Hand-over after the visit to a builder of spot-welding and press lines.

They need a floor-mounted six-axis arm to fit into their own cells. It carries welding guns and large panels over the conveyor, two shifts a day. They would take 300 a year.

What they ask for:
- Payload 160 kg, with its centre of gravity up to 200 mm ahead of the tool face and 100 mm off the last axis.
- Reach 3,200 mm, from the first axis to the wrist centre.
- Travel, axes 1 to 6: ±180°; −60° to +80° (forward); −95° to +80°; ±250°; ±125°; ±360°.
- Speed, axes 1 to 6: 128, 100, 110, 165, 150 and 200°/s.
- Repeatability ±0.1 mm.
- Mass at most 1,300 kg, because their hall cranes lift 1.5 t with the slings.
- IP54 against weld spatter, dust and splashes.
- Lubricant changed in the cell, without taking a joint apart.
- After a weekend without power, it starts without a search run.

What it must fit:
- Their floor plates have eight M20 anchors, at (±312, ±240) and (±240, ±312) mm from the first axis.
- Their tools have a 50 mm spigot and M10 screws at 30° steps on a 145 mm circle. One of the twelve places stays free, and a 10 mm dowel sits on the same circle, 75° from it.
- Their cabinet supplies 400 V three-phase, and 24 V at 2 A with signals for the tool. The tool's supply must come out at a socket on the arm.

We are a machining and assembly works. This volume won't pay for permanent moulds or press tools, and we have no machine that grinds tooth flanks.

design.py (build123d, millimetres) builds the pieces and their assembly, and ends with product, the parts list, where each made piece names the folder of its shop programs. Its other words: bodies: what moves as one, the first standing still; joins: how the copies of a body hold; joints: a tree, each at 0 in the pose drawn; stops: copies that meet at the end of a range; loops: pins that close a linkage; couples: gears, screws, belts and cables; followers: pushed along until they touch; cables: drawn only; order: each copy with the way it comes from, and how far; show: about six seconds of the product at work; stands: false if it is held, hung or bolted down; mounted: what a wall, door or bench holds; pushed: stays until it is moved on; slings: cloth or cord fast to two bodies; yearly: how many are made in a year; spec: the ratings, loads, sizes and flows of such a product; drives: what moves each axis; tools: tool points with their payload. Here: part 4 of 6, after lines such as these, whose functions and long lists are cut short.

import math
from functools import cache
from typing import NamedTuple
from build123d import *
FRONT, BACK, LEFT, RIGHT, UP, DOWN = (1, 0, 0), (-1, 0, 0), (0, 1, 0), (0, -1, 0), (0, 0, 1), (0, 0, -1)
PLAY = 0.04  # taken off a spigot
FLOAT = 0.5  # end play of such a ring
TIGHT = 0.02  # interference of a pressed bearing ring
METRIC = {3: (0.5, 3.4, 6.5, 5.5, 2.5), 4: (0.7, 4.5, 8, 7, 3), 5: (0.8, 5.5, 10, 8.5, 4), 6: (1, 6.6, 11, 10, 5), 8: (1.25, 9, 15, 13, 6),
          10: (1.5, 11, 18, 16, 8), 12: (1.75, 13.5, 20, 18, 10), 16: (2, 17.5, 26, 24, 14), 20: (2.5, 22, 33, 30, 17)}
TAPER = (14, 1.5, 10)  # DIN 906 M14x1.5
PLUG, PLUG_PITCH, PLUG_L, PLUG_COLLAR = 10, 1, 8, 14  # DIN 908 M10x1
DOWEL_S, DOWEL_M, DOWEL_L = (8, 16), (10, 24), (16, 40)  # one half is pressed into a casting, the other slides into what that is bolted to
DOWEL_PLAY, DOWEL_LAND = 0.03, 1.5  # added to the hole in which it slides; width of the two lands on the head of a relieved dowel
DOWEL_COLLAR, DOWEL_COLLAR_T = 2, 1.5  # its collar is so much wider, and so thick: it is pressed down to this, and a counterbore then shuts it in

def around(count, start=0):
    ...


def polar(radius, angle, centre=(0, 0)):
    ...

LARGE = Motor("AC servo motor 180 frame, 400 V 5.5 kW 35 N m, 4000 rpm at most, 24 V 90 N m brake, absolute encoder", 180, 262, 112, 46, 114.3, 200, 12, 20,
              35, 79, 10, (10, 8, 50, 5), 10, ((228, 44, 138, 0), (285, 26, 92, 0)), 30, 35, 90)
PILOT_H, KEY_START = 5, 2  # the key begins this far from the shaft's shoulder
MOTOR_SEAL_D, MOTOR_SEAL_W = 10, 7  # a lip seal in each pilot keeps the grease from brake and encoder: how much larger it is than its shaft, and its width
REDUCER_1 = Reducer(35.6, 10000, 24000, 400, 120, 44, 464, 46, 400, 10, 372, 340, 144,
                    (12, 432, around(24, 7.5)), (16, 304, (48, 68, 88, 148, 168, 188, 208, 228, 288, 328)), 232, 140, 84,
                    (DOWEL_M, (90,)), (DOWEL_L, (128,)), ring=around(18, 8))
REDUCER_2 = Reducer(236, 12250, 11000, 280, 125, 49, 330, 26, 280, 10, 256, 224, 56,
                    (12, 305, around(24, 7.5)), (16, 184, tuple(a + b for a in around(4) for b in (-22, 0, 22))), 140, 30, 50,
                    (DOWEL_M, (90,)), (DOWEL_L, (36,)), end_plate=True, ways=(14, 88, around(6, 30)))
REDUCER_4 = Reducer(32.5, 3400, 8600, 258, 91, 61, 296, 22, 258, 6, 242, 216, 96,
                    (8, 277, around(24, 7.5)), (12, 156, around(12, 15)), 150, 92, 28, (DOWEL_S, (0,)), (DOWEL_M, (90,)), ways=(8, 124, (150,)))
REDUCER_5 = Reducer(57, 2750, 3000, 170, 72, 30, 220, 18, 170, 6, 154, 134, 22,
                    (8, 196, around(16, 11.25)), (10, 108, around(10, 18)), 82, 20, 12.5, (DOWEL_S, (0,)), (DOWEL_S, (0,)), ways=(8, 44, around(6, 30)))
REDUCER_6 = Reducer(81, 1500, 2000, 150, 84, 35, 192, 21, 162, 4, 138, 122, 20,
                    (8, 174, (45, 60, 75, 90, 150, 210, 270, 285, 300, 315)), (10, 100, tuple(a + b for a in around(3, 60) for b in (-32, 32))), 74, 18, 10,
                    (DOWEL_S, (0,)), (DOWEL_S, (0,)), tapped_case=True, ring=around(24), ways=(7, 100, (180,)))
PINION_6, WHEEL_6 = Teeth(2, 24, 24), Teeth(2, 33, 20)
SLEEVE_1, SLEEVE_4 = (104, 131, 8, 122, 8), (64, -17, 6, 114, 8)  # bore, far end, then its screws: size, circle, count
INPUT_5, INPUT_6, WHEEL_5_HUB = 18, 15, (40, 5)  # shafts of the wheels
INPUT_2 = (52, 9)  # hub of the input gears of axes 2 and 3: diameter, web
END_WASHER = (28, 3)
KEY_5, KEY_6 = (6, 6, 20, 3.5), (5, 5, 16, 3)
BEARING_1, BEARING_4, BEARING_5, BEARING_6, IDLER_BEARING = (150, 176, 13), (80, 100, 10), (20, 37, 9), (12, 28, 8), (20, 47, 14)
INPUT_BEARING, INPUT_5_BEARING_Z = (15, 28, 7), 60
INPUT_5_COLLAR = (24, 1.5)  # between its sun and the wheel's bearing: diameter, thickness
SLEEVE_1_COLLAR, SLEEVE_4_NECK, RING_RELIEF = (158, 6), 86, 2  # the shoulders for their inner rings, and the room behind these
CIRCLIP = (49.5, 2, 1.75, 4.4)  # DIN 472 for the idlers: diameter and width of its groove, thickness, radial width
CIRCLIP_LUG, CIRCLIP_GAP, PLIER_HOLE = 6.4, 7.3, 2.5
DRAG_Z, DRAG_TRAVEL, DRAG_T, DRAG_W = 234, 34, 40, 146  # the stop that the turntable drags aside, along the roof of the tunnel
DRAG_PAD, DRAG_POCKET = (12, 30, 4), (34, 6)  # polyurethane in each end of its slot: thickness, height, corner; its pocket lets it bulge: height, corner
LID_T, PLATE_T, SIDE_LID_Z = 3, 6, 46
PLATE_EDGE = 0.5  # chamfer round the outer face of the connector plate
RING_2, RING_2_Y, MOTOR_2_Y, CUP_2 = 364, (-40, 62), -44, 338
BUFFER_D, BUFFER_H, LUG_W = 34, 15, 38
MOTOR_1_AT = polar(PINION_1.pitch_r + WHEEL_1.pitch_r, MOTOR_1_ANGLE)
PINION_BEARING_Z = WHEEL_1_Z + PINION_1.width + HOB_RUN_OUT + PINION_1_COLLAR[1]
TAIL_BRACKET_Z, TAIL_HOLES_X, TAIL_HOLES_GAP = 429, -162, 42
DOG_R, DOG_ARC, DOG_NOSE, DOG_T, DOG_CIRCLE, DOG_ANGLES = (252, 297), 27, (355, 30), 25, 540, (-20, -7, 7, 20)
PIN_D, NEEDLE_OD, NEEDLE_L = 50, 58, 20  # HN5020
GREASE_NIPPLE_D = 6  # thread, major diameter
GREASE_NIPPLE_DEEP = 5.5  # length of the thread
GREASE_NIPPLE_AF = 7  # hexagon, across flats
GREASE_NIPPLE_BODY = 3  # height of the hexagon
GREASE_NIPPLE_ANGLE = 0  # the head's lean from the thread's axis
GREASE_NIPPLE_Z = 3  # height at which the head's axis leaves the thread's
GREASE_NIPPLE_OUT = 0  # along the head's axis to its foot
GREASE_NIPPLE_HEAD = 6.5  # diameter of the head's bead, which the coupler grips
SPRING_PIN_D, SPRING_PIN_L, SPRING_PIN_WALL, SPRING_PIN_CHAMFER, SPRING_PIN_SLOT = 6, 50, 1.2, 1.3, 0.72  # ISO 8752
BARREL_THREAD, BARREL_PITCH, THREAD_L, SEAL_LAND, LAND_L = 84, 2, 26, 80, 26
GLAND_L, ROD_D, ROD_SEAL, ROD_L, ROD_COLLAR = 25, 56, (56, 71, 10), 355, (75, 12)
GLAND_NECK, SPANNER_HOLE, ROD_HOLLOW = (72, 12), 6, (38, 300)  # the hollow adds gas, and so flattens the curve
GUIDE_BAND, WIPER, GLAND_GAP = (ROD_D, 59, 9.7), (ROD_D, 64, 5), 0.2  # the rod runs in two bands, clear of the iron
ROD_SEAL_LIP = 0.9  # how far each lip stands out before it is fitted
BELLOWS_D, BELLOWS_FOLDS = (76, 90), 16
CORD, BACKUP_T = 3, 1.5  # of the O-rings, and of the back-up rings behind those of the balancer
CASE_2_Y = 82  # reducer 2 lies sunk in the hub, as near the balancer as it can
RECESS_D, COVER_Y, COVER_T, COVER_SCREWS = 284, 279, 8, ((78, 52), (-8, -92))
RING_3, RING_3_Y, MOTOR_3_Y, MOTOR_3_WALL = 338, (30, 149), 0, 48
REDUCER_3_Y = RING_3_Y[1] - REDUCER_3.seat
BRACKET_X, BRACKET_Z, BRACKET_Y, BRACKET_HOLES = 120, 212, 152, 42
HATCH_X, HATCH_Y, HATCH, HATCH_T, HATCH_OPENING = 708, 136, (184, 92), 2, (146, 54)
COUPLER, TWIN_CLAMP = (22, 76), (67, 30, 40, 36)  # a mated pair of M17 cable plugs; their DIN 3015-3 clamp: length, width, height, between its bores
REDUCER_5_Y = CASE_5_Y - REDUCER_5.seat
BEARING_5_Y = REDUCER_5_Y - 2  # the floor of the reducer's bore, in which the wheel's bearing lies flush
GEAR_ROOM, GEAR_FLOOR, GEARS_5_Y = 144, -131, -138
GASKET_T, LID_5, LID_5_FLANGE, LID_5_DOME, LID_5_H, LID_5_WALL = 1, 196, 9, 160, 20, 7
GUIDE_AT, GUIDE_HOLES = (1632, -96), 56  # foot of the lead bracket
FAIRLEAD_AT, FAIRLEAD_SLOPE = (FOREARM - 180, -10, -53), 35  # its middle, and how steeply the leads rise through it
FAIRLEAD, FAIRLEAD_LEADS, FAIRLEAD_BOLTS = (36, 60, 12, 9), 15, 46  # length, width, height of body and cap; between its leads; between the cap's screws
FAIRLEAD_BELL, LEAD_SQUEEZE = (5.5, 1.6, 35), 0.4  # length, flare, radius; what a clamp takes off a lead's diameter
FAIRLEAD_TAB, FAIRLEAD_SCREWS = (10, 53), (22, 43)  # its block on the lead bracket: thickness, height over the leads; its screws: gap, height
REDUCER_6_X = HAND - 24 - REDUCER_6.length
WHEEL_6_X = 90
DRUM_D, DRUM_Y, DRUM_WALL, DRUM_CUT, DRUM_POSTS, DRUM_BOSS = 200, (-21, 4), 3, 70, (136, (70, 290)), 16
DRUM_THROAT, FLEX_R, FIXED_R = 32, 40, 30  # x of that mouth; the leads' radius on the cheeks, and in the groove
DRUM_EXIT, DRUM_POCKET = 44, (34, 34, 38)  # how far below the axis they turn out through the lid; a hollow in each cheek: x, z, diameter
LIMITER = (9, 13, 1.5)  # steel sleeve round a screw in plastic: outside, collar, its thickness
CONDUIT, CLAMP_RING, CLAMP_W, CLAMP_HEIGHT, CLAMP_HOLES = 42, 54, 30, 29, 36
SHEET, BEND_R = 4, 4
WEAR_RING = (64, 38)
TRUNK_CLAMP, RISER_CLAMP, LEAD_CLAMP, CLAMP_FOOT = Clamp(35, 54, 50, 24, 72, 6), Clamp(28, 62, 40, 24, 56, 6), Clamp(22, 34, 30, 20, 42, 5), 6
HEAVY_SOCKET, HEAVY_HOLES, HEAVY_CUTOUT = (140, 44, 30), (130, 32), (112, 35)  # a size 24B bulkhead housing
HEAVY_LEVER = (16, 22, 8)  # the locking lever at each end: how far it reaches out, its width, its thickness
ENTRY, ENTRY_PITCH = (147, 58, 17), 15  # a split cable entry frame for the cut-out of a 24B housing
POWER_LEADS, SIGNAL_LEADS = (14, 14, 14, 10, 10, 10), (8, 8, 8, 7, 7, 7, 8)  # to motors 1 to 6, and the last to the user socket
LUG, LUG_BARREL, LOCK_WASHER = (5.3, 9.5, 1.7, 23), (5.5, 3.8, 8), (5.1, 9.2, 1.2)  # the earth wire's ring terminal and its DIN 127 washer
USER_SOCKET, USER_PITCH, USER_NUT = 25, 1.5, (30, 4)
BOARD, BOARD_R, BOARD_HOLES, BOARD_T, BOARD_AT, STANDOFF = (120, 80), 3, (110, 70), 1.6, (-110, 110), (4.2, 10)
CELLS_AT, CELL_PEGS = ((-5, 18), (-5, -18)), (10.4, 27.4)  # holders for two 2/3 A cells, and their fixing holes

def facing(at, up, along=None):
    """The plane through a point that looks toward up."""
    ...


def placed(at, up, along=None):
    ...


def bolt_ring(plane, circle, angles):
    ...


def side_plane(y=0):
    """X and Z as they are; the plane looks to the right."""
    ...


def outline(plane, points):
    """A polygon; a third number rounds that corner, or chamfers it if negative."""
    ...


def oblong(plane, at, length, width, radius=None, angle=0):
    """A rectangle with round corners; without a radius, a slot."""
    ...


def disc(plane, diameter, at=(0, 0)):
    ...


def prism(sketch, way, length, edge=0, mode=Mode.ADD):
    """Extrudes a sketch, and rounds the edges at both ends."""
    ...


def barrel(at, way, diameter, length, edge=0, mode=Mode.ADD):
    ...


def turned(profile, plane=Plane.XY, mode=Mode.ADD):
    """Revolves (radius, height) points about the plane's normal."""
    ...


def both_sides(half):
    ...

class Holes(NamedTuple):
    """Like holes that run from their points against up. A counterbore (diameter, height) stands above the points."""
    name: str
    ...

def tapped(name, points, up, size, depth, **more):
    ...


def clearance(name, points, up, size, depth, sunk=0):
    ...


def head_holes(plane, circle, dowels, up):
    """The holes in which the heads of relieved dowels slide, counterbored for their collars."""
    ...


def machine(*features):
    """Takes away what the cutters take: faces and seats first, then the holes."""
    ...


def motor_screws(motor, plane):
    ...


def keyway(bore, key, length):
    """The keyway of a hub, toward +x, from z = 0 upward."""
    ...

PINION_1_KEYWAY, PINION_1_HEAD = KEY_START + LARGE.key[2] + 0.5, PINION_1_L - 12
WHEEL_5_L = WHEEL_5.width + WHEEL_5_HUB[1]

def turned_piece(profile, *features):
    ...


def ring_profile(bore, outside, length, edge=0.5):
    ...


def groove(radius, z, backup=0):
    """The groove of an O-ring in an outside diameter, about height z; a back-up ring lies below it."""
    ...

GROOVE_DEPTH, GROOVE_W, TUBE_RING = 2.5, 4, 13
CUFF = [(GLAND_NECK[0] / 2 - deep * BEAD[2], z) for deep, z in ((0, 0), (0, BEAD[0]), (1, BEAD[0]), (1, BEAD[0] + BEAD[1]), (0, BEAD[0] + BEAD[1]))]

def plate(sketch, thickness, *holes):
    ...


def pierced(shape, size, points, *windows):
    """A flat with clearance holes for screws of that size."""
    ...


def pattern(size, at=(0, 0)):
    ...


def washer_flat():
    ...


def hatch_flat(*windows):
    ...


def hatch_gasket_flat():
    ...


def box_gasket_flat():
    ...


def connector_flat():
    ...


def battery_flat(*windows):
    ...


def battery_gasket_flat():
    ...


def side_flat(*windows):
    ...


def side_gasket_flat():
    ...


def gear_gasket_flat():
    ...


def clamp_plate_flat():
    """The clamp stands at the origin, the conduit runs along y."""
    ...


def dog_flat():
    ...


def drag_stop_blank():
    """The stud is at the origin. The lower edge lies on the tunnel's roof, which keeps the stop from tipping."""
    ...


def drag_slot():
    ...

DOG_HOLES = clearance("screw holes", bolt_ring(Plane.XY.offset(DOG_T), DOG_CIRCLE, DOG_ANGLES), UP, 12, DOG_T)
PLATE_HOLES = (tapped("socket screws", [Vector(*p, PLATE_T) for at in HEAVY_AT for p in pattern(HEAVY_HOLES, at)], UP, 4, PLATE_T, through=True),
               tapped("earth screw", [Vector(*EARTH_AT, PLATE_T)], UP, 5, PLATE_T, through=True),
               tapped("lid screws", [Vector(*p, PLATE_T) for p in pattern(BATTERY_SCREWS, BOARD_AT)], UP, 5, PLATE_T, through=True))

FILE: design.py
STANDOFF_HOLES = Holes("standoffs", [Vector(*p, LID_T) for p in pattern(BOARD_HOLES)], UP, STANDOFF[0], LID_T, through=True)
COVER_D, COUNTERSINK = RECESS_D - 2, 18


def make_end_washer():
    return plate(washer_flat(), END_WASHER[1])


def make_hatch():
    return plate(hatch_flat(), HATCH_T)


def make_hatch_gasket():
    return plate(hatch_gasket_flat(), GASKET_T)


def make_connector_plate():
    with BuildPart() as piece:
        extrude(connector_flat(), amount=PLATE_T, dir=UP)
        chamfer(piece.faces().sort_by(Axis.Z)[0].outer_wire().edges(), PLATE_EDGE)
        machine(*PLATE_HOLES)
    return piece.part


def make_battery_lid():
    return plate(battery_flat(), LID_T, STANDOFF_HOLES)


def make_battery_gasket():
    return plate(battery_gasket_flat(), GASKET_T)


def make_box_gasket():
    return plate(box_gasket_flat(), GASKET_T)


def make_side_lid():
    return plate(side_flat(), LID_T)


def make_side_gasket():
    return plate(side_gasket_flat(), GASKET_T)


def make_gear_gasket():
    return plate(gear_gasket_flat(), GASKET_T)


def make_clamp_plate():
    return plate(clamp_plate_flat(), SHEET)


def make_stop_dog():
    return plate(dog_flat(), DOG_T, DOG_HOLES)


def make_drag_stop():
    with BuildPart() as stop:
        extrude(drag_stop_blank(), amount=DRAG_T, dir=UP)
        extrude(drag_slot(), amount=DRAG_T, dir=UP, mode=Mode.SUBTRACT)
    return stop.part


def make_elbow_cover():
    with BuildPart() as cover:
        barrel((0, 0, 0), UP, COVER_D, COVER_T)
        with Locations(*[(x, -z, COVER_T) for x, z in COVER_SCREWS]):
            CounterSinkHole(METRIC[8][1] / 2, COUNTERSINK / 2, counter_sink_angle=90)
    return cover.part


class Strip(NamedTuple):
    """A bent strip. path: its middle line in x and z; holes: leg, distance from that leg's start, y, diameter."""
    path: list
    width: float
    holes: list

    def spot(self, hole, lift=0):
        """The plane at a hole, lift above the strip's middle."""
        leg, along, y, _ = hole
        start, end = (Vector(x, 0, z) for x, z in self.path[leg:leg + 2])
        way = (end - start).normalized()
        return Plane(start + way * along + Vector(0, y, 0), x_dir=way, z_dir=way.cross(Vector(LEFT))).offset(lift)


def pair(leg, along, gap, size):
    return [(leg, along, s * gap / 2, METRIC[size][1]) for s in (1, -1)]


MID = SHEET / 2
TAIL_BRACKET = Strip([(-12, MID), (45, MID), (114, 69 + MID), (213, 69 + MID)], 68, pair(0, 12, TAIL_HOLES_GAP, 8) + pair(2, 68, CLAMP_HOLES, 6) + [(2, 28, 0, METRIC[6][1])])
ELBOW_BRACKET = Strip([(-13, MID), (31, MID), (31, 103)], 66, pair(0, 13, BRACKET_HOLES, 8) + pair(1, 78, CLAMP_HOLES, 6))
SOCKET_BRACKET = Strip([(-12, MID), (40, MID), (40, 66)], 72, pair(0, 12, 40, 6) + [(1, 38, 0, USER_SOCKET)])
FAIRLEAD_HOLES = [(1, FAIRLEAD_AT[1] - GUIDE_AT[1] - MID + s * FAIRLEAD_SCREWS[0] / 2, FAIRLEAD_AT[2] + FAIRLEAD_SCREWS[1], METRIC[5][1]) for s in (1, -1)]
LEAD_BRACKET = Strip([(-12, MID), (26, MID), (26, 128)], 78, pair(0, 12, GUIDE_HOLES, 8) + FAIRLEAD_HOLES + pair(1, 112, 44, 5))  # its far holes are for the user's hoses


def bracket(strip):
    with BuildPart() as piece:
        with BuildLine(side_plane(0)) as middle:
            FilletPolyline(*strip.path, radius=BEND_R + MID)
        sweep(oblong(Plane.YZ.offset(strip.path[0][0]), (0, MID), strip.width, SHEET, 0), middle.wire())
        for hole in strip.holes:
            spot = strip.spot(hole, -SHEET)
            barrel(spot.origin, spot.z_dir, hole[3], 2 * SHEET, mode=Mode.SUBTRACT)
    return piece.part


def make_tail_bracket():
    return bracket(TAIL_BRACKET)


def make_elbow_bracket():
    return bracket(ELBOW_BRACKET)


def make_socket_bracket():
    return bracket(SOCKET_BRACKET)


def make_lead_bracket():
    return bracket(LEAD_BRACKET)


INSERT = (5, 8)  # heat-set: thread, length
FLEX_LEADS = (POWER_LEADS[5], SIGNAL_LEADS[5])
# fairlead and cap lie as on the forearm, about the middle of their bores; they part on the plane of the leads
FAIRLEAD_WAY = Vector(polar(1, FAIRLEAD_SLOPE)[0], 0, polar(1, FAIRLEAD_SLOPE)[1])
FAIRLEAD_SPLIT = Plane((0, 0, 0), x_dir=FAIRLEAD_WAY, z_dir=FAIRLEAD_WAY.cross(Vector(LEFT)))
FAIRLEAD_FACE = GUIDE_AT[0] - LEAD_BRACKET.path[1][0] + MID - FAIRLEAD_AT[0]
FAIRLEAD_INSERTS = (
    Holes("inserts for the bracket", [Vector(FAIRLEAD_FACE, s * FAIRLEAD_SCREWS[0] / 2, FAIRLEAD_SCREWS[1]) for s in (1, -1)], BACK, INSERT[0] + 1, FAIRLEAD_TAB[0], through=True),
    Holes("inserts for the cap", [Vector(0, s * FAIRLEAD_BOLTS / 2, 0) for s in (1, -1)], tuple(-FAIRLEAD_SPLIT.z_dir), INSERT[0] + 1, FAIRLEAD[2], through=True))


def bell_mouths():
    """Cuts the two bores, each a little under its lead's size."""
    end, (length, flare, radius) = FAIRLEAD[0] / 2, FAIRLEAD_BELL
    for d, s in zip(FLEX_LEADS, (1, -1)):
        r = (d - LEAD_SQUEEZE) / 2
        half = [(0, end + 1), (r + flare + 1, end + 1), (r + flare + 1, end), (r + flare, end, 0.8), (r, end - length, radius)]
        turned(both_sides(half), facing((0, s * FAIRLEAD_LEADS / 2, 0), FAIRLEAD_WAY, LEFT), Mode.SUBTRACT)


def make_fairlead():
    (length, width, height, _), (thick, top) = FAIRLEAD, FAIRLEAD_TAB
    edge, front = -FAIRLEAD_AT[2] - LEAD_BRACKET.width / 2 - FLOAT, FAIRLEAD_FACE + thick
    corner = FAIRLEAD_SPLIT.from_local_coords((length / 2, 0, height - 2))
    with BuildPart() as body:
        prism(oblong(FAIRLEAD_SPLIT, (0, 0), length, width, 2), FAIRLEAD_SPLIT.z_dir, height)
        prism(outline(side_plane(-FAIRLEAD_BOLTS / 2), [(FAIRLEAD_FACE, edge - 2), (corner.X, corner.Z), (front, corner.Z + 12, 10), (front, top, 3), (FAIRLEAD_FACE, top)]), LEFT, FAIRLEAD_BOLTS)
        prism(oblong(Plane.XY.offset(edge), (FAIRLEAD_FACE - SHEET, 0), 2 * SHEET, width + 2, 0), UP, top, mode=Mode.SUBTRACT)  # the bracket's edge
        bell_mouths()
        machine(*FAIRLEAD_INSERTS)
    return body.part


def make_fairlead_cap():
    length, width, _, height = FAIRLEAD
    with BuildPart() as cap:
        prism(oblong(FAIRLEAD_SPLIT, (0, 0), length, width, 2), -FAIRLEAD_SPLIT.z_dir, height)
        bell_mouths()
        machine(clearance("screw holes", [p + Vector(FAIRLEAD_INSERTS[1].up) * height for p in FAIRLEAD_INSERTS[1].points], FAIRLEAD_INSERTS[1].up, INSERT[0], height))
    return cap.part


# drum and lid: z = 0 stands on the bosses of the tilt housing, x looks to the flange and y downward
DRUM_SEAT = DRUM_Y[1] - DRUM_Y[0]
DRUM_TOP, GROOVE_X = DRUM_SEAT - DRUM_WALL, DRUM_THROAT + FIXED_R
FLEX_Z = (DRUM_WALL + FLEX_LEADS[1] + FLEX_LEADS[0] / 2, DRUM_WALL + FLEX_LEADS[1] / 2)
SLEEVE_HOLES = Holes("sleeve holes", bolt_ring(Plane.XY.offset(DRUM_SEAT), *DRUM_POSTS), UP, LIMITER[0] + 0.3, DRUM_SEAT, through=True)


def drum_flat(z):
    with BuildSketch(Plane.XY.offset(z)) as flat:
        Circle(DRUM_D / 2)
        with Locations((DRUM_CUT, 0)):
            Rectangle(DRUM_D, DRUM_D, align=(Align.MIN, Align.CENTER), mode=Mode.SUBTRACT)
    return flat.sketch


def drum_groove(z, width, turn=90, run=0):
    """From the throat it turns downward, and may run on straight."""
    with BuildSketch(Plane.XY.offset(z)) as way:
        with BuildLine(mode=Mode.PRIVATE) as arc:
            CenterArc((DRUM_THROAT, FIXED_R), FIXED_R, -turn / 2 - 45, turn)
        SlotArc(arc.wire(), width)
        if run:
            with Locations((GROOVE_X, FIXED_R)):
                Rectangle(width, run, align=(Align.CENTER, Align.MIN))
    return way.sketch


def make_cable_drum():
    """Its floor covers the bolts of axis 5. The groove is open above, so the leads are laid in with their plugs on."""
    with BuildPart() as drum:
        prism(drum_flat(0), UP, DRUM_WALL, 1)
        for d, low, high in ((FLEX_LEADS[1], 1, FLEX_Z[1] + FLEX_LEADS[1] / 2 - FLOAT), (FLEX_LEADS[0], FLEX_Z[1], DRUM_TOP)):
            r = FLEX_R - d / 2
            with BuildSketch(Plane.XY.offset(low)):
                with Locations((DRUM_THROAT, FLEX_R), (DRUM_THROAT, -FLEX_R)):
                    Circle(r)
                with Locations((DRUM_THROAT, 0)):
                    Rectangle(DRUM_CUT - 1 - DRUM_THROAT, 2 * (FLEX_R + r), align=(Align.MIN, Align.CENTER))
                Circle(DRUM_D / 2 - 2, mode=Mode.INTERSECT)
                add(drum_groove(0, d, run=DRUM_D / 2), mode=Mode.SUBTRACT)
            extrude(amount=high - low)
        for s in (1, -1):
            barrel((DRUM_POCKET[0], s * DRUM_POCKET[1], DRUM_WALL), UP, DRUM_POCKET[2], DRUM_TOP, mode=Mode.SUBTRACT)
        machine(SLEEVE_HOLES)
    return drum.part


def make_drum_lid():
    """Its tongue presses the two leads into the groove."""
    d = FLEX_LEADS[0]
    with BuildPart() as cover:
        prism(drum_flat(DRUM_TOP), UP, DRUM_WALL, 1)
        prism(drum_groove(DRUM_TOP + 1, d - 1, 64), DOWN, DRUM_TOP + 1 - FLEX_Z[0] - d / 2 + LEAD_SQUEEZE, 1)
        prism(oblong(Plane.XY.offset(DRUM_TOP), (GROOVE_X + d, DRUM_EXIT + DRUM_D / 4 - 4), 3 * d + 2, DRUM_D / 2, 4), UP, DRUM_WALL, mode=Mode.SUBTRACT)  # where they leave
        machine(SLEEVE_HOLES)
    return cover.part


def make_battery_board():
    return plate(pierced(oblong(Plane.XY, (0, 0), *BOARD, BOARD_R), 3, pattern(BOARD_HOLES) + [(x - peg, y) for x, y in CELLS_AT for peg in CELL_PEGS]), BOARD_T)


# ================================================================ bought: motors
def shaft_keyway(radius, key, start):
    prism(oblong(Plane.YZ.offset(radius - key[3]), (0, start + key[2] / 2), key[0], key[2]), FRONT, key[1], mode=Mode.SUBTRACT)


def motor_bearing(motor, front):
    """Bore, outside, width and height of a rotor bearing."""
    bore = motor.shaft + 10 if front else motor.shaft - 5
    width = round(motor.frame / 12)
    return bore, bore + round(motor.frame / 5), width, -width - 3 if front else 3 - motor.length


def motor_room(motor):
    """Radius of the bore, and heights of its two ends."""
    wall = motor_bearing(motor, True)[2] + 6
    return round(0.42 * motor.frame), wall - motor.length, -wall


@cache
def make_motor_housing(motor):
    f, head = motor.frame, METRIC[motor.screw][3]
    notch = round(motor.circle / 2 * math.sqrt(0.5) - head / 2 - 1)
    corner = [(f / 2, notch, -f / 30), (notch, notch, head / 2), (notch, f / 2, -f / 30)]
    body = [(sx * p[0], sy * p[1], p[2]) for sx, sy in ((1, 1), (-1, 1), (-1, -1), (1, -1)) for p in corner[::sx * sy]]
    radius, rear, front = motor_room(motor)
    with BuildPart() as housing:
        prism(oblong(Plane.XY, (0, 0), f, f, f / 12), DOWN, motor.flange)
        prism(outline(Plane.XY.offset(-motor.flange), body), DOWN, motor.length - motor.flange)
        turned([(0, 0), ((motor.pilot - PLAY) / 2, 0), ((motor.pilot - PLAY) / 2, PILOT_H, -0.5), (0, PILOT_H)])
        barrel((0, 0, rear), UP, 2 * radius, front - rear, mode=Mode.SUBTRACT)
        for end in (True, False):
            bore, outside, width, z = motor_bearing(motor, end)
            barrel((0, 0, z), UP, outside, width, mode=Mode.SUBTRACT)
            barrel((0, 0, z - 4), UP, bore + MOTOR_SEAL_D, width + 8 + PILOT_H * end, mode=Mode.SUBTRACT)
        machine(clearance("screw holes", motor_screws(motor, Plane.XY), UP, motor.screw, motor.flange - 1))
        motor_socket(motor.sockets[0], f / 2)
    return housing.part


def motor_socket(socket, wall):
    """A round socket on a square foot, with its plug; a long one is angled."""
    z, d, reach, run = socket
    prism(oblong(Plane.YZ.offset(wall - 1), (0, -z), d + 6, d + 6, 4), FRONT, 6)
    barrel((wall, 0, -z), FRONT, d - 4, reach - wall + (d / 2 - 4) * bool(run))
    if run:
        way = Vector(0, 0, -math.copysign(1, run))
        barrel(Vector(reach, 0, -z) - way * (d / 2 - 1), way, d - 2, abs(run) + d / 2 - 2, 3)
        barrel(Vector(reach, 0, -z) + way * (abs(run) - 20), way, d, 20, 1)
    else:
        barrel((reach - d / 2, 0, -z), FRONT, d, d / 2, 1.5)


@cache
def make_motor_cap(motor):
    c = motor.cap / 2
    with BuildPart() as cap:
        prism(outline(Plane.XY.offset(-motor.length), [(sx * c, sy * c, -c / 2.5) for sx, sy in ((1, 1), (-1, 1), (-1, -1), (1, -1))]), DOWN, motor.cap_length)
        chamfer(cap.faces().sort_by(Axis.Z)[0].edges(), 3)
        barrel((0, 0, -motor.length), DOWN, motor.cap - 12, motor.cap_length - 4, mode=Mode.SUBTRACT)
        motor_socket(motor.sockets[1], c)
    return cap.part


@cache
def make_motor_rotor(motor):
    (neck, _, width, z), (tail, *_) = motor_bearing(motor, True), motor_bearing(motor, False)
    drum, hub = round(0.26 * motor.frame), motor.shaft / 2 + 2
    with BuildPart() as rotor:
        turned([(0, -motor.length - 24), (tail / 2 - 0.03, -motor.length - 24), (tail / 2 - 0.03, 3.05 + width - motor.length), (hub, 3.05 + width - motor.length), (hub, -0.64 * motor.length),
                (drum, -0.64 * motor.length), (drum, -0.2 * motor.length), (neck / 2 + 2, -0.2 * motor.length), (neck / 2 + 2, z - 0.05), (neck / 2 - 0.03, z - 0.05),
                (neck / 2 - 0.03, motor.shoulder), (motor.shaft / 2, motor.shoulder), (motor.shaft / 2, motor.shaft_length, -1), (0, motor.shaft_length)])
        shaft_keyway(motor.shaft / 2, motor.key, motor.shoulder + KEY_START)
        machine(motor_end_thread(motor))
    return rotor.part


def motor_end_thread(motor):
    return tapped("end screw", [Vector(0, 0, motor.shaft_length)], UP, motor.end_screw, 2 * motor.end_screw + 4)


def ring(bore, outside, low, high, edge=0):
    with BuildPart() as piece:
        turned([(p[0], p[1] + low, *p[2:2 + bool(edge)]) for p in ring_profile(bore, outside, high - low, edge)])
    return piece.part


@cache
def make_motor_stator(motor):
    return ring(2 * round(0.26 * motor.frame) + 2, 2 * motor_room(motor)[0], -0.68 * motor.length, -0.16 * motor.length, 4)


@cache
def make_motor_brake(motor):
    radius, rear, _ = motor_room(motor)
    return ring(motor.shaft + 4.4, 2 * radius - 8, rear, -0.72 * motor.length, 1)


@cache
def make_motor_encoder(motor):
    return ring(motor.shaft - 4.6, motor.cap - 26, -motor.length - 28, -motor.length, 1)


@cache
def make_motor_bearing(motor, front):
    bore, outside, width, z = motor_bearing(motor, front)
    return ring(bore, outside, z, z + width, 0.6)


def make_motor_seal(motor):
    neck = motor_bearing(motor, True)[0]
    return make_shaft_seal((neck, neck + MOTOR_SEAL_D, MOTOR_SEAL_W), 0.12)


# ================================================================ bought: reducers, whose teeth, pins and rollers are left out
def levels(unit):
    """Heights of the planets' top, the hold plate, the two discs' ends and the output plate's journal."""
    return [round(f * unit.length, 1) for f in (0.1, 0.115, 0.135, 0.26, 0.275, 0.43, 0.445, 0.6, 0.615, 0.74)]


def crank_d(unit):
    return round(0.115 * unit.carrier)


def case_seat(unit):
    """The height on which the heads of the case bolts bear."""
    return unit.seat + unit.flange_t - unit.case_bolts[0] - 2


def case_holes(unit):
    size, circle, angles = unit.case_bolts
    if unit.tapped_case:
        return tapped("case", bolt_ring(Plane.XY.offset(unit.seat), circle, [a for a in unit.ring if a not in unit.case_dowels[1]]), DOWN, size, size + 6)
    return clearance("case", bolt_ring(Plane.XY.offset(case_seat(unit)), circle, angles), UP, size, case_seat(unit) - unit.seat, size + 3)


def carrier_holes(unit):
    size, circle, angles = unit.out_bolts
    if unit.ring and not unit.tapped_case:
        angles = [a for a in unit.ring if a not in unit.out_dowels[1]]
    return tapped("output", bolt_ring(Plane.XY.offset(unit.length), circle, angles), UP, size, 2 * size + 1)


def input_bearing(unit):
    """Size and height of the bearing that carries a reducer's input in the carrier."""
    inner_face = levels(unit)[8]
    return {REDUCER_1: (BEARING_1, unit.length - BEARING_1[2]), REDUCER_4: (BEARING_4, inner_face),
            REDUCER_5: (INPUT_BEARING, INPUT_5_BEARING_Z), REDUCER_6: (INPUT_BEARING, inner_face)}.get(unit)


@cache
def make_reducer_case(unit):
    z, body, bore, top, shoulder = levels(unit), (unit.body - PLAY) / 2, unit.bore / 2, unit.length - unit.standout, unit.seat + unit.flange_t
    rear = [(bore, -0.5), (8, -0.5), (8, -2.5), (body, -2.5, -1)] if unit.end_plate else [(bore, z[1]), (body, z[1], -1)]
    windows = [Holes("grease windows", bolt_ring(Plane.XY, unit.bore - 36, around(8, 11)), UP, 24, 3, through=True)] * unit.end_plate
    dowels = head_holes(Plane.XY.offset(unit.seat), unit.case_bolts[1], unit.case_dowels, DOWN)
    return turned_piece([*rear, *groove(body, unit.seat - 10), (body, unit.seat), (unit.flange / 2, unit.seat, -1), (unit.flange / 2, shoulder, -1.5), (unit.nose / 2, shoulder),
                         (unit.nose / 2, top, -1), (bore, top), (bore, z[8]), (bore - 4, z[8]), (bore - 4, z[3]), (bore, z[3])], case_holes(unit), dowels, *windows)


@cache
def make_reducer_carrier(unit):
    z, r, hollow = levels(unit), (unit.carrier - PLAY) / 2, unit.hollow / 2
    journal = unit.carrier / 2 - 4.03
    with BuildPart() as carrier:
        turned([(hollow, z[1]), (r, z[1]), (r, z[2] - 0.05), (journal, z[2] - 0.05), (journal, z[3]), (hollow, z[3])])
        turned([(hollow, z[8]), (journal, z[8]), (journal, z[9] + 0.05), (r, z[9] + 0.05), (r, unit.length, -0.8), (hollow, unit.length)])
        for angle in around(3):
            barrel((*polar(unit.cranks / 2, angle + 60), z[3]), UP, crank_d(unit) + 4, z[8] - z[3])
            barrel((*polar(unit.cranks / 2, angle), 0), UP, crank_d(unit), z[8] + 3, mode=Mode.SUBTRACT)
        if input_bearing(unit):
            (_, outside, width), low = input_bearing(unit)
            barrel((0, 0, low + width), DOWN, outside, low + width - z[8] if unit is REDUCER_5 else width, mode=Mode.SUBTRACT)
            barrel((0, 0, low - RING_RELIEF), UP, outside - 4, width + 2 * RING_RELIEF, mode=Mode.SUBTRACT)
        if unit.ways:
            d, circle, angles = unit.ways
            machine(Holes("grease ways", bolt_ring(Plane.XY.offset(unit.length - 2), circle, angles), UP, d, unit.length - 2 - z[8], through=True, sink=(d + 4, 3)))
        machine(carrier_holes(unit), head_holes(Plane.XY.offset(unit.length), unit.out_bolts[1], unit.out_dowels, UP))
    return carrier.part


@cache
def make_reducer_crank(unit):
    """A planet wheel on its shaft, with two eccentrics."""
    z = levels(unit)
    with BuildPart() as crank:
        barrel((0, 0, 0), UP, unit.cranks - unit.sun - 0.6, z[0])
        barrel((0, 0, 0), UP, crank_d(unit), z[8] + 3)
        for s, low, high in ((1, z[4], z[5]), (-1, z[6], z[7])):
            barrel((s * ECCENTRIC, 0, low), UP, crank_d(unit) + 2 * ECCENTRIC + 1, high - low)
    return crank.part


@cache
def make_reducer_disc(unit):
    z = levels(unit)
    with BuildPart() as cycloid:
        with BuildSketch():
            Circle(unit.bore / 2 - 4.2 - ECCENTRIC)
            Circle(unit.hollow / 2 + ECCENTRIC, mode=Mode.SUBTRACT)
            with PolarLocations(unit.cranks / 2, 3):
                Circle(crank_d(unit) / 2 + ECCENTRIC + 0.5, mode=Mode.SUBTRACT)
            with PolarLocations(unit.cranks / 2, 3, 60):
                Circle(crank_d(unit) / 2 + ECCENTRIC + 2.5, mode=Mode.SUBTRACT)
        extrude(amount=z[5] - z[4])
    return cycloid.part


@cache
def make_reducer_bearing(unit):
    z = levels(unit)
    return ring(unit.carrier - 8, unit.bore, 0, min(z[3] - z[2], z[9] - z[8]), 0.8)


def make_reducer_seal(unit):
    return make_shaft_seal((unit.carrier, unit.bore, 8), 0.12)

def sleeve_holes(sleeve):
    bore, end, size, circle, count = sleeve
    return tapped("wheel screws", bolt_ring(Plane.XY.offset(end), circle, around(count)), UP if end > 0 else DOWN, size, 20 if end > 0 else 13, through=end < 0)


def make_base_sleeve():
    """Its collar stands on the bearing in the carrier, which so bears the centre gear's weight."""
    (bore, end), sun, (collar, thick), top = SLEEVE_1[:2], REDUCER_1.sun / 2, SLEEVE_1_COLLAR, REDUCER_1.length
    (journal, *_), low = input_bearing(REDUCER_1)
    return turned_piece([(bore / 2, 0, -0.5), (sun, 0, -0.5), (sun, low), (journal / 2, low, -0.5), (journal / 2, top), (collar / 2, top), (collar / 2, top + thick, -0.5),
                         (sun, top + thick), (sun, end, -0.5), (bore / 2, end, -0.5)], sleeve_holes(SLEEVE_1))


def make_roll_sleeve():
    bore, end, size, circle, _ = SLEEVE_4
    flange, top = circle / 2 + size + 1, levels(REDUCER_4)[3]
    (journal, _, width), shoulder = input_bearing(REDUCER_4)
    return turned_piece([(bore / 2, end), (flange, end, -0.5), (flange, end + 13), (REDUCER_4.sun / 2, end + 13), (REDUCER_4.sun / 2, top), (SLEEVE_4_NECK / 2, top), (SLEEVE_4_NECK / 2, shoulder),
                         (journal / 2, shoulder), (journal / 2, shoulder + width, -0.5), (bore / 2, shoulder + width)], sleeve_holes(SLEEVE_4))


def input_gear(length):
    """The sun of a reducer, on the motor's shaft; z = 0 butts on the shaft's shoulder."""
    bore, (hub, web), r = LARGE.shaft_length - LARGE.shoulder + 1, INPUT_2, REDUCER_2.sun / 2
    with BuildPart() as gear:
        turned([((LARGE.shaft + PLAY / 2) / 2, 0, -1), (hub / 2, 0, -1), (hub / 2, bore + web, -2), (r, bore + web), (r, length), (9, length), (9, length - 12), (5.5, length - 12), (5.5, bore), ((LARGE.shaft + PLAY / 2) / 2, bore)])
        keyway(LARGE.shaft, LARGE.key, PINION_1_KEYWAY + 2)
    return gear.part


ECCENTRIC = 1.5
INPUT_2_L = CASE_2_Y + REDUCER_2.seat - MOTOR_2_Y - LARGE.shoulder
INPUT_3_L = REDUCER_3_Y + 13 - MOTOR_3_Y - LARGE.shoulder
WHEEL_5_Z = GEARS_5_Y + WHEEL_5_HUB[1] - REDUCER_5_Y  # heights in the reducers' frames
WHEEL_6_Z = WHEEL_6_X + WHEEL_6.width - REDUCER_6_X
KEY_5_Z, KEY_6_Z = WHEEL_5_Z - KEY_START - KEY_5[2], WHEEL_6_Z - KEY_START - KEY_6[2]
INPUT_5_THREAD = tapped("end screw", [Vector(0, 0, WHEEL_5_Z - WHEEL_5_L + 0.5)], DOWN, 8, 20)


def make_shoulder_input():
    return input_gear(INPUT_2_L)


def make_elbow_input():
    return input_gear(INPUT_3_L)


def make_tilt_input():
    """One bearing butts on its collar, the other on the shoulder at its tip."""
    end, top = INPUT_5_THREAD.points[0].Z, levels(REDUCER_5)[3]
    (collar, thick), rear = INPUT_5_COLLAR, BEARING_5_Y - REDUCER_5_Y
    journal, pilot, tip = (BEARING_5[0] + TIGHT / 2) / 2, INPUT_BEARING[0] / 2, INPUT_5_BEARING_Z + INPUT_BEARING[2]
    with BuildPart() as shaft:
        turned([(0, end), (INPUT_5 / 2, end, -0.5), (INPUT_5 / 2, WHEEL_5_Z), (journal, WHEEL_5_Z), (journal, rear), (collar / 2, rear), (collar / 2, rear + thick),
                (journal, rear + thick), (journal, top), (INPUT_5 / 2, top), (INPUT_5 / 2, INPUT_5_BEARING_Z), (pilot, INPUT_5_BEARING_Z), (pilot, tip, -0.5), (0, tip)])
        shaft_keyway(INPUT_5 / 2, KEY_5, KEY_5_Z)
        machine(INPUT_5_THREAD)
    return shaft.part


def make_flange_input():
    """A bearing butts on a shoulder at each end."""
    (pilot, _, width), front = input_bearing(REDUCER_6)
    rear, sun = WHEEL_6_Z - WHEEL_6.width - 2, REDUCER_6.sun / 2
    journal, seat = [(d + TIGHT / 2) / 2 for d in (BEARING_6[0], INPUT_6)]
    with BuildPart() as shaft:
        turned([(0, rear - BEARING_6[2]), (journal, rear - BEARING_6[2], -0.5), (journal, rear), (seat, rear, -0.3), (seat, WHEEL_6_Z), (sun, WHEEL_6_Z), (sun, front),
                (pilot / 2, front), (pilot / 2, front + width, -0.5), (0, front + width)])
        shaft_keyway(INPUT_6 / 2, KEY_6, KEY_6_Z)
    return shaft.part


# ================================================================ bought: standard parts and fittings
def hex_socket(key, top, depth):
    with BuildSketch(Plane.XY.offset(top)) as socket:
        RegularPolygon(key / 2, 6, major_radius=False)
    extrude(socket.sketch, amount=-depth, mode=Mode.SUBTRACT)


@cache
def make_screw(standard, size, length):
    """ISO 4762 cap head, ISO 7380 button head or ISO 10642 countersunk head."""
    r, head, key = size / 2, METRIC[size][3] / 2, METRIC[size][4]
    with BuildPart() as screw:
        if standard == "ISO4762":
            turned([(0, -length), (r, -length, -0.6), (r, 0), (head, 0), (head, size, -0.1 * size), (0, size)])
            hex_socket(key, size, 0.55 * size)
        elif standard == "ISO7380":
            head = {5: 4.75, 6: 5.25, 8: 7}[size]
            turned([(0, -length), (r, -length, -0.6), (r, 0), (head, 0), (head, 0.08 * size), (0.85 * head, 0.26 * size), (0.45 * head, 0.55 * size), (0, 0.55 * size)])
            hex_socket(METRIC[size][4] - 1, 0.55 * size, 0.35 * size)
        else:
            turned([(0, -length), (r, -length, -0.6), (r, -0.62 * size), (1.12 * size, 0), (0, 0)])
            hex_socket(key - 1, 0, 0.45 * size)
    return screw.part


@cache
def make_dowel(d, length):
    """ISO 2338."""
    return turned_piece([(0, 0), (d / 2, 0, -d / 10), (d / 2, length, -d / 10), (0, length)])


def make_relieved_dowel(d, length):
    """Its head bears only on two lands, along x, so it clocks without fixing a distance: its hole may lie 0.15 to 0.3 off along y, by its size."""
    head, collar, seat = (d - PLAY) / 2, (d + DOWEL_COLLAR) / 2, length / 2
    neck = seat + DOWEL_COLLAR_T
    with BuildPart() as dowel:
        turned([(0, 0), (d / 2, 0, -d / 10), (d / 2, seat), (collar, seat), (collar, neck), (head, neck), (head, length, -d / 10), (0, length)])
        for s in (1, -1):
            relief = [(-d / 2, s * DOWEL_LAND / 2), (0, s * (d / 2 - 1)), (d / 2, s * DOWEL_LAND / 2), (d / 2, s * d), (-d / 2, s * d)]
            prism(outline(Plane.XY.offset(neck), relief), UP, length - neck, mode=Mode.SUBTRACT)
    return dowel.part


def make_spring_pin():
    """Its middle is the origin; its slot faces -y."""
    with BuildPart() as pin:
        Cylinder(SPRING_PIN_D / 2, SPRING_PIN_L)
        chamfer(pin.edges().filter_by(GeomType.CIRCLE), SPRING_PIN_CHAMFER, 0.5 * SPRING_PIN_WALL)
        Cylinder(SPRING_PIN_D / 2 - SPRING_PIN_WALL, SPRING_PIN_L, mode=Mode.SUBTRACT)
        with Locations((0, -SPRING_PIN_D / 2)):
            Box(SPRING_PIN_SLOT, SPRING_PIN_D, SPRING_PIN_L, mode=Mode.SUBTRACT)
    return pin.part


def make_insert():
    return ring(INSERT[0], INSERT[0] + 1, -INSERT[1], 0)


def make_socket_nut():
    key, height = USER_NUT
    with BuildPart() as nut:
        with BuildSketch():
            RegularPolygon(key / 2, 6, major_radius=False)
            Circle(USER_SOCKET / 2, mode=Mode.SUBTRACT)
        extrude(amount=height)
    return nut.part


def make_idler_circlip():
    outer, (thick, width) = CIRCLIP[0] / 2, CIRCLIP[2:]
    reach, across = outer - CIRCLIP_LUG + PLIER_HOLE, CIRCLIP_GAP / 2 + PLIER_HOLE
    turn = math.asin(across / reach)
    with BuildPart() as clip:
        with BuildSketch() as flat:
            Circle(outer + width)
            with Locations((0, -0.2 * width)):
                Circle(outer - 0.8 * width, mode=Mode.SUBTRACT)  # off centre: the ring thins towards its lugs
            with Locations(Rot(0, 0, math.degrees(turn)) * Pos(-CIRCLIP_GAP / 4, -outer)):
                Rectangle(2 * PLIER_HOLE + CIRCLIP_GAP / 2, 2 * CIRCLIP_LUG)
            mirror(about=Plane.YZ)
            Circle(outer, mode=Mode.INTERSECT)
            Rectangle(CIRCLIP_GAP, 2 * outer, align=(Align.CENTER, Align.MAX), mode=Mode.SUBTRACT)
            fillet(flat.vertices(), 0.2 * width)
            with Locations(*[(side * across, -reach * math.cos(turn)) for side in (-1, 1)]):
                Circle(PLIER_HOLE / 2, mode=Mode.SUBTRACT)
        extrude(amount=thick)
    return clip.part


def make_coupler():
    """Plug and socket, mated and locked."""
    r, end = COUPLER[0] / 2, COUPLER[1] / 2
    return turned_piece(both_sides([(0, end), (r - 3, end, -1), (r - 3, end - 8), (r, end - 8, -1)]))


TWIN_CLAMP_HOLE = clearance("screw hole", [Vector(0, 0, TWIN_CLAMP[2])], UP, 8, TWIN_CLAMP[2])


def make_twin_clamp():
    """Both halves and the cover plate. Its foot is z = 0, the bores run along y."""
    length, width, height, gap = TWIN_CLAMP
    with BuildPart() as clamp:
        prism(oblong(Plane.XY, (0, 0), length, width, 4), UP, height)
        for s in (1, -1):
            barrel((s * gap / 2, -width, height / 2), LEFT, COUPLER[0], 2 * width, mode=Mode.SUBTRACT)
        machine(TWIN_CLAMP_HOLE)
    return clamp.part


def make_grease_plug():
    with BuildPart() as plug:
        turned([(0, -PLUG_L), (PLUG / 2, -PLUG_L, -0.7), (PLUG / 2, 0), (PLUG_COLLAR / 2, 0), (PLUG_COLLAR / 2, 3, -0.5), (0, 3)])
        hex_socket(5, 3, 5)
    return plug.part


def make_taper_plug():
    with BuildPart() as plug:
        turned([(0, -TAPER[2]), (TAPER[0] / 2, -TAPER[2], -1), (TAPER[0] / 2, 0, -0.6), (0, 0)])
        hex_socket(7, 0, 5)
    return plug.part


def make_charge_valve():
    with BuildPart() as valve:
        turned([(1, -6), (PLUG / 2, -6, -0.7), (PLUG / 2, 0), (8, 0), (8, 8, -1), (6, 8), (6, 16, -1), (0, 16), (0, 4), (1, 4)])
        hex_socket(5, 16, 5)
    return valve.part


def make_burst_disc():
    with BuildPart() as plug:
        turned([(2, -6), (PLUG / 2, -6, -0.7), (PLUG / 2, 0), (8, 0), (8, 10, -1), (2, 10), (2, 1), (0, 1), (0, 0.5), (2, 0.5)])
        hex_socket(6, 10, 5)
    return plug.part


def make_pressure_gauge():
    return turned_piece([(1, -6), (PLUG / 2, -6, -0.7), (PLUG / 2, 0), (8, 0), (8, 4), (11.5, 4, -0.5), (11.5, 15, -1), (9.5, 15), (9.5, 14), (0, 14), (0, 2), (1, 2)])


def make_grease_nipple():
    lean = math.radians(GREASE_NIPPLE_ANGLE)
    along = (math.sin(lean), 0, math.cos(lean))
    with BuildPart() as nipple:
        Cylinder(GREASE_NIPPLE_D / 2, GREASE_NIPPLE_DEEP, align=(Align.CENTER, Align.CENTER, Align.MAX))
        chamfer(nipple.edges().group_by(Axis.Z)[0], 0.6)
        with BuildSketch():
            RegularPolygon(GREASE_NIPPLE_AF / 2, 6, major_radius=False, rotation=30)  # a flat faces +x
        extrude(amount=GREASE_NIPPLE_BODY)
        with BuildSketch(Plane(origin=(0, 0, GREASE_NIPPLE_Z), x_dir=(along[2], 0, -along[0]), z_dir=(0, -1, 0))):  # half the head
            f = GREASE_NIPPLE_OUT
            Polygon((0, 0), (3, 0), (3, f), (2.45, f + 1.4), (2.45, f + 2.8), (GREASE_NIPPLE_HEAD / 2, f + 3.8), (GREASE_NIPPLE_HEAD / 2, f + 4.9), (1.6, f + 7.5), (0, f + 7.5), align=None)
        revolve(axis=Axis((0, 0, GREASE_NIPPLE_Z), along))
        with Locations(Plane(origin=(0, 0, GREASE_NIPPLE_Z), x_dir=(along[2], 0, -along[0]), z_dir=along).offset(GREASE_NIPPLE_OUT + 7.5)):
            Cylinder(1, 1, mode=Mode.SUBTRACT)
            with Locations((0, 0, -0.9)):
                Sphere(0.9)  # the ball that closes it
        with Locations((0, 0, -GREASE_NIPPLE_DEEP)):
            Cylinder(1.25, GREASE_NIPPLE_DEEP + GREASE_NIPPLE_Z, align=(Align.CENTER, Align.CENTER, Align.MIN), mode=Mode.SUBTRACT)
    return nipple.part


@cache
def make_key(key):
    """DIN 6885 A. It lies on z = 0, along x."""
    return plate(oblong(Plane.XY, (0, 0), key[2], key[0]), key[1])


def parting(size):
    return size[0] + 0.32 * (size[1] - size[0])


def ball_track(size, play=0, mode=Mode.ADD):
    with Locations((0, 0, size[2] / 2)):
        Torus(parting(size) / 2 + (size[1] - size[0]) / 12, (size[1] - size[0]) / 7 + play, mode=mode)


def make_inner_ring(size):
    with BuildPart() as inner:
        add(ring(size[0], parting(size), 0, size[2]))
        ball_track(size, 0.15, Mode.SUBTRACT)
    return inner.part


def make_outer_ring(size):
    with BuildPart() as outer:
        add(ring(parting(size) + 0.3, size[1], 0, size[2], 0.3))
        ball_track(size)
    return outer.part


def make_needle_cup():
    r, lip = NEEDLE_OD / 2, PIN_D / 2 + 0.6
    return turned_piece([(lip, 0), (r, 0, 0.8), (r, NEEDLE_L, 0.8), (lip, NEEDLE_L), (lip, NEEDLE_L - 1), (r - 1, NEEDLE_L - 1), (r - 1, 1), (lip, 1)])


def make_needles():
    return ring(PIN_D, NEEDLE_OD - 2.06, 1.1, NEEDLE_L - 1.1, 0.5)


@cache
def make_shaft_seal(size, lip=0):
    """The air side is z = 0. lip: how far the free lip stands inside the shaft, as a share of the section."""
    r, room, width = size[0] / 2, (size[1] - size[0]) / 2, size[2]
    section = [(0.93, 0), (1, 0.1), (1, 0.9), (0.93, 1), (0.74, 1), (0.74, 0.28), (0.3, 0.28), (0.4, 0.7), (0.26, 0.95), (-lip, 0.72), (0.18, 0.28), (0.2, 0)]
    return turned_piece([(r + a * room, b * width) for a, b in section])


def make_rod_seal():
    """A U-cup with its heel on z = 0. Its lips are drawn free: rod and groove squeeze them by a fifth of the section."""
    r, room, height = ROD_SEAL[0] / 2, (ROD_SEAL[1] - ROD_SEAL[0]) / 2, ROD_SEAL[2]
    half = [(0.3, 1), (0.02, 1), (-ROD_SEAL_LIP / room, 0.82), (0.05, 0.4), (0.02, 0.06), (0.07, 0)]
    return turned_piece([(r + room / 2, 0.55 * height, 0.1 * room), *[(r + a * room, b * height) for a, b in half], *[(r + (1 - a) * room, b * height) for a, b in half[::-1]]])


def split_ring(bore, outside, height):
    with BuildPart() as band:
        add(ring(bore, outside, 0, height))
        prism(oblong(Plane.XY, (outside / 2, 0), outside - bore + 2, 1, 0), UP, height, mode=Mode.SUBTRACT)
    return band.part


def make_guide_band():
    bore, outside, groove_width = GUIDE_BAND
    return split_ring(bore + 2 * PLAY, outside, groove_width - 0.2)


def make_backup_ring():
    return split_ring(SEAL_LAND - 2 * GROOVE_DEPTH, SEAL_LAND, BACKUP_T)


@cache
def make_o_ring(diameter):
    """The ring for a groove in that diameter."""
    with BuildPart() as seal:
        Torus(diameter / 2 - GROOVE_DEPTH + CORD / 2, CORD / 2)
    return seal.part


def make_bellows(length):
    """Its wide cuff is at z = 0, its narrow one at the far end."""
    cuff, wall, (root, crest) = GLAND_NECK[1], 1.5, BELLOWS_D
    step = (length - 2 * cuff - 8) / (2 * BELLOWS_FOLDS)
    folds = [((crest if k % 2 else root) / 2, cuff + 2 + k * step) for k in range(2 * BELLOWS_FOLDS + 1)]
    inside = [(GLAND_NECK[0] / 2, 0), (GLAND_NECK[0] / 2, cuff), *[(r - wall, z) for r, z in folds], (ROD_D / 2, length - cuff), (ROD_D / 2, length)]
    return turned_piece([*CUFF, *inside[1:], *[(r + wall, z) for r, z in inside[::-1]]])


def make_bellows_clip():
    r = ROD_D / 2 + 1.5
    with BuildPart() as clip:
        add(ring(2 * r, 2 * r + 1.6, 0, 7))
        prism(oblong(Plane.XY, (r + 2.4, 0), 4, 10, 1), UP, 7)
    return clip.part


def make_buffer():
    with BuildPart() as buffer:
        turned([(0, -12), (4, -12, -0.6), (4, 0), (BUFFER_D / 2, 0), (BUFFER_D / 2, 3), (BUFFER_D / 2 - 3, BUFFER_H, 3), (0, BUFFER_H)])
        hex_socket(6, BUFFER_H, BUFFER_H - 3)
    return buffer.part


def make_stop_pad():
    return plate(oblong(Plane.XY, (0, 0), *DRAG_PAD), DRAG_T)


CLAMP_THREADS = tapped("foot", [Vector(s * CLAMP_HOLES / 2, 0, 0) for s in (1, -1)], DOWN, 6, 10)


def make_conduit_clamp():
    """Its foot is z = 0, the conduit runs along y."""
    with BuildPart() as clamp:
        barrel((0, -CLAMP_W / 2, CLAMP_HEIGHT), LEFT, CLAMP_RING, CLAMP_W, 2)
        prism(oblong(side_plane(2 - CLAMP_W / 2), (0, CLAMP_HEIGHT / 2), CLAMP_RING - 4, CLAMP_HEIGHT, 2), LEFT, CLAMP_W - 4)
        prism(oblong(side_plane(-8), (0, CLAMP_HEIGHT), CLAMP_RING + 12, 14, 3), LEFT, 16)  # hinge and catch
        barrel((0, -CLAMP_W, CLAMP_HEIGHT), LEFT, CONDUIT + 0.4, 2 * CLAMP_W, mode=Mode.SUBTRACT)
        machine(CLAMP_THREADS)
    return clamp.part


def clamp_holes(clamp):
    return clearance("foot", [Vector(s * clamp.holes / 2, 0, CLAMP_FOOT) for s in (1, -1)], UP, clamp.screw, CLAMP_FOOT)


def make_bundle_clamp(clamp):
    """Its foot is z = 0, the leads run along y."""
    top = clamp.height + clamp.body / 2
    with BuildPart() as piece:
        prism(oblong(Plane.XY, (0, 0), clamp.holes + 2.5 * clamp.screw, clamp.width, 4), UP, CLAMP_FOOT)
        prism(outline(side_plane(-clamp.width / 2), [(-clamp.body / 2, 0), (clamp.body / 2, 0), (clamp.body / 2, top, 10), (-clamp.body / 2, top, 10)]), LEFT, clamp.width)
        barrel((0, -clamp.width, clamp.height), LEFT, clamp.bore, 2 * clamp.width, mode=Mode.SUBTRACT)
        machine(clamp_holes(clamp))
    return piece.part


def entry_x(leads, k):
    return (k - (len(leads) - 1) / 2) * ENTRY_PITCH


def make_cable_entry(leads):
    """The frame with its slit grommets, one for each lead. It lies on the wall at z = 0."""
    grommets = [disc(Plane.XY, d, (entry_x(leads, k), 0)) for k, d in enumerate(leads)]
    return plate(pierced(oblong(Plane.XY, (0, 0), *ENTRY[:2], 4), 4, pattern(HEAVY_HOLES), *grommets), ENTRY[2])


def make_wear_ring():
    d, width = WEAR_RING
    return turned_piece([(CONDUIT / 2, -width / 2), (d / 2, -width / 2, 9), (d / 2, width / 2, 9), (CONDUIT / 2, width / 2)])


def make_heavy_socket():
    """It lies on the plate at z = 0; its insert reaches through the cut-out."""
    length, width, height = HEAVY_SOCKET
    with BuildPart() as socket:
        add(plate(pierced(oblong(Plane.XY, (0, 0), length, width, 4), 4, pattern(HEAVY_HOLES)), 5))
        prism(oblong(Plane.XY, (0, 0), length - 22, width, 6), UP, height)
        for s in (1, -1):
            prism(oblong(Plane.XY.offset(height - HEAVY_LEVER[2]), (s * (length / 2 - 11), 0), 2 * HEAVY_LEVER[0], HEAVY_LEVER[1], 4), UP, HEAVY_LEVER[2], 2)
        prism(oblong(Plane.XY.offset(height), (0, 0), length - 30, width - 8, 3), DOWN, 14, mode=Mode.SUBTRACT)
        prism(oblong(Plane.XY, (0, 0), HEAVY_CUTOUT[0] - 4, HEAVY_CUTOUT[1] - 2, 2), DOWN, 18)
    return socket.part


def make_user_socket():
    with BuildPart() as socket:
        turned([(0, -9), (USER_SOCKET / 2, -9, -1), (USER_SOCKET / 2, 0), (12, 0), (12, 26, -1), (9, 26), (9, 14), (0, 14)])
        with BuildSketch():
            RegularPolygon(15, 6, major_radius=False)
        extrude(amount=7)
    return socket.part


def make_earth_lug():
    """The wire leaves along +x."""
    (hole, width, thick, length), (outside, bore, crimp) = LUG, LUG_BARREL
    end = length - width / 2
    with BuildPart() as lug:
        with BuildSketch():
            Circle(width / 2)
            Rectangle(end - crimp + 1, outside, align=(Align.MIN, Align.CENTER))
            Circle(hole / 2, mode=Mode.SUBTRACT)
        extrude(amount=thick)
        barrel((end, 0, outside / 2 + 0.1), BACK, outside, crimp)
        barrel((end, 0, outside / 2 + 0.1), BACK, bore, crimp - 1, mode=Mode.SUBTRACT)
    return lug.part


def make_earth_lock_washer():
    with BuildPart() as washer:
        add(ring(*LOCK_WASHER[:2], 0, LOCK_WASHER[2]))
        prism(oblong(Plane.XY, (LOCK_WASHER[1] / 2, 0), LOCK_WASHER[1], 0.5, 0), UP, LOCK_WASHER[2], mode=Mode.SUBTRACT)
    return washer.part


def make_drum_sleeve():
    bore, (outside, collar, thick) = METRIC[6][1] / 2, LIMITER
    return turned_piece([(bore, 0), (outside / 2, 0, -0.4), (outside / 2, DRUM_SEAT), (collar / 2, DRUM_SEAT), (collar / 2, DRUM_SEAT + thick), (bore, DRUM_SEAT + thick)])


def make_standoff():
    return ring(3, STANDOFF[0], 0, STANDOFF[1])


# ================================================================ where every copy sits, on which body, and in which order it goes in
# Screws are class 12.9, set with thread locker; those in through holes of a grease room or of the connector box, with thread sealant.
# Liquid sealant closes the faces of the motors' flanges and of the reducers' carriers, and has no piece here
# Cuffs and gaskets are drawn as fitted, without the oversize that makes them grip
PLACES, BODIES, JOINS, SCREWS = {}, {"base": []}, [], {}
RELIEVED_DOWELS = {DOWEL_S: "Relieved dowel", DOWEL_M: "Relieved dowel 10x24", DOWEL_L: "Relieved dowel 16x40"}


def fit(piece, body, *locations):
    """Records copies of a piece, and gives their names."""
    places = PLACES.setdefault(piece, [])
    names = [f"{piece}-{len(places) + k + 1}" for k in range(len(locations))]
    places += locations
    BODIES.setdefault(body, []).extend(names)
    return names


def point(frame, *at):
    return [round(v, 3) for v in (frame * Pos(*at)).position]


def way(frame, direction=UP):
    return [round(v, 6) for v in Plane(frame).from_local_coords(direction) - frame.position]


def put(names, frame=None, direction=UP, travel=0):
    return {"put": names, **({"from": way(frame, direction), "travel": travel} if frame else {})}


def group(name, frame, direction, travel, *steps):
    """What is built aside first, and then put in as one."""
    return [{"group": name, "steps": list(steps)}, put([f"@{name}"], frame, direction, travel)]


def pressed(names, into):
    JOINS.extend([name, into, "press"] for name in names)
    return names


def screws(body, frame, holes, size, length, lift=0, standard="ISO4762"):
    """The step that drives screws into the holes, their heads lift above the points."""
    name = f"{ {'ISO4762': 'Cap', 'ISO7380': 'Button', 'ISO10642': 'Countersunk'}[standard]} screw M{size}x{length}"
    SCREWS[name] = (standard, size, length)
    return put(fit(name, body, *[frame * Plane(p + Vector(holes.up) * lift, z_dir=holes.up).location for p in holes.points]), frame, holes.up, length + 20)


def named(features, name):
    return next(f for f in features if f.name == name)


def dowels(body, into, frame, features):
    """The step that presses relieved dowels into those holes that are among the features, with their lands along the holes' circle."""
    holes = named(features, "dowel holes")
    d, length = round(holes.d), round(2 * (holes.depth - 1))
    places = [frame * placed(p, holes.up, Vector(holes.up).cross(p - Vector(holes.centre))) * Pos(0, 0, -length / 2) for p in holes.points]
    return put(pressed(fit(RELIEVED_DOWELS[d, length], body, *places), into), frame, holes.up, length)


def plug(body, frame, hole):
    return put(fit("Grease plug" if hole.d == PLUG else "Taper plug", body, *[frame * placed(p, hole.up) for p in hole.points]), frame, hole.up, 30)


def ball_bearing(name, housing, shaft, at):
    """housing and shaft: the body, and the copy that the ring is pressed to; None, where it slides."""
    rings = fit(f"{name} outer ring", housing[0], at) + fit(f"{name} inner ring", shaft[0], at)
    JOINS.extend([one, seat, "press"] for one, seat in zip(rings, (housing[1], shaft[1])) if seat)
    return rings


def key_at(frame, radius, key, start):
    return frame * placed((radius - key[3], 0, start + key[2] / 2), FRONT, UP)


def end_screw(body, frame, z, up=UP, length=20):
    """Washer and screw that hold a gear on the end of its shaft."""
    at = frame * placed((0, 0, z), up)
    return [put(fit("End washer", body, at), at, UP, 20), screws(body, at, Holes("end", [Vector(0, 0, END_WASHER[1])], UP, 8, 0), 8, length, standard="ISO7380")]


def motor_with_gear(axis, motor, body, frame, at, turn, gear, length, aside=None):
    """The steps that key a gear on a motor's shaft and bolt the motor on; turn is the rotor's angle, aside the way it comes from if not straight."""
    kind, rotor, housing = MOTOR_NAMES[motor], f"rotor {axis}", frame * at
    shaft = housing * Rot(0, 0, turn)
    unit = [name for part in ("housing", "cap", "stator", "brake", "encoder", "front bearing", "rear bearing") for name in fit(f"{kind} {part}", body, housing)]
    unit += fit(f"{kind} seal", body, housing * Pos(0, 0, PILOT_H - MOTOR_SEAL_W))
    steps = [put(unit + fit(f"{kind} rotor", rotor, shaft)),
             put(fit(f"{kind} key", rotor, key_at(shaft, motor.shaft / 2, motor.key, motor.shoulder + KEY_START)), shaft, FRONT, 15),
             put(fit(gear, rotor, shaft * Pos(0, 0, motor.shoulder)), shaft, UP, motor.shaft_length)]
    if axis == 1:
        bearing = ball_bearing("Pinion bearing", (body, None), (rotor, f"{gear}-1"), frame * Pos(*MOTOR_1_AT, PINION_BEARING_Z))
        steps[-1:] = group("pinion", shaft, UP, motor.shaft_length, put(steps[-1]["put"]), put(bearing, shaft, DOWN, length))
    if motor.frame == LARGE.frame:
        head = motor.shoulder + length - 12
        steps.append(screws(rotor, shaft, Holes("end", [Vector(0, 0, head)], UP, 10, 0), 10, 10 * round((head - motor.shaft_length + 16) / 10)))
    else:
        steps += end_screw(rotor, shaft, motor.shoulder + length)
    bolts = Holes("flange", motor_screws(motor, Plane.XY.offset(-motor.flange)), DOWN, motor.screw, 0)
    built, fitted = group(f"motor {axis}", housing, DOWN, length + 30, *steps)
    if aside:
        fitted = {"put": fitted["put"], "path": [way(housing, (0, 0, -length - 15)), way(frame, aside)]}
    return [built, fitted, screws(body, housing, bolts, motor.screw, {12: 40, 8: 25, 6: 20}[motor.screw])]


def reducer(unit, case, carrier, at):
    """The copies of a reducer; case and carrier name the bodies that carry these."""
    kind, z = REDUCER_NAMES[unit], levels(unit)
    return [*fit(f"{kind} case", case, at), *fit(f"{kind} carrier", carrier, at),
            *fit(f"{kind} main bearing", case, at * Pos(0, 0, z[2]), at * Pos(0, 0, z[8])),
            *fit(f"{kind} crank", carrier, *[at * Pos(*polar(unit.cranks / 2, a)) for a in around(3)]),
            *fit(f"{kind} disc", carrier, at * Pos(ECCENTRIC, 0, z[4]), at * Pos(-ECCENTRIC, 0, z[6])),
            *fit(f"{kind} seal", case, at * placed((0, 0, unit.length - unit.standout - 1), DOWN)),
            *fit(f"{kind} O-ring", case, at * Pos(0, 0, unit.seat - 10))]


def pilot_bearing(unit, carrier, shaft, at):
    return ball_bearing(f"{REDUCER_NAMES[unit]} pilot bearing", (carrier, None), (shaft, None), at * Pos(0, 0, input_bearing(unit)[1]))
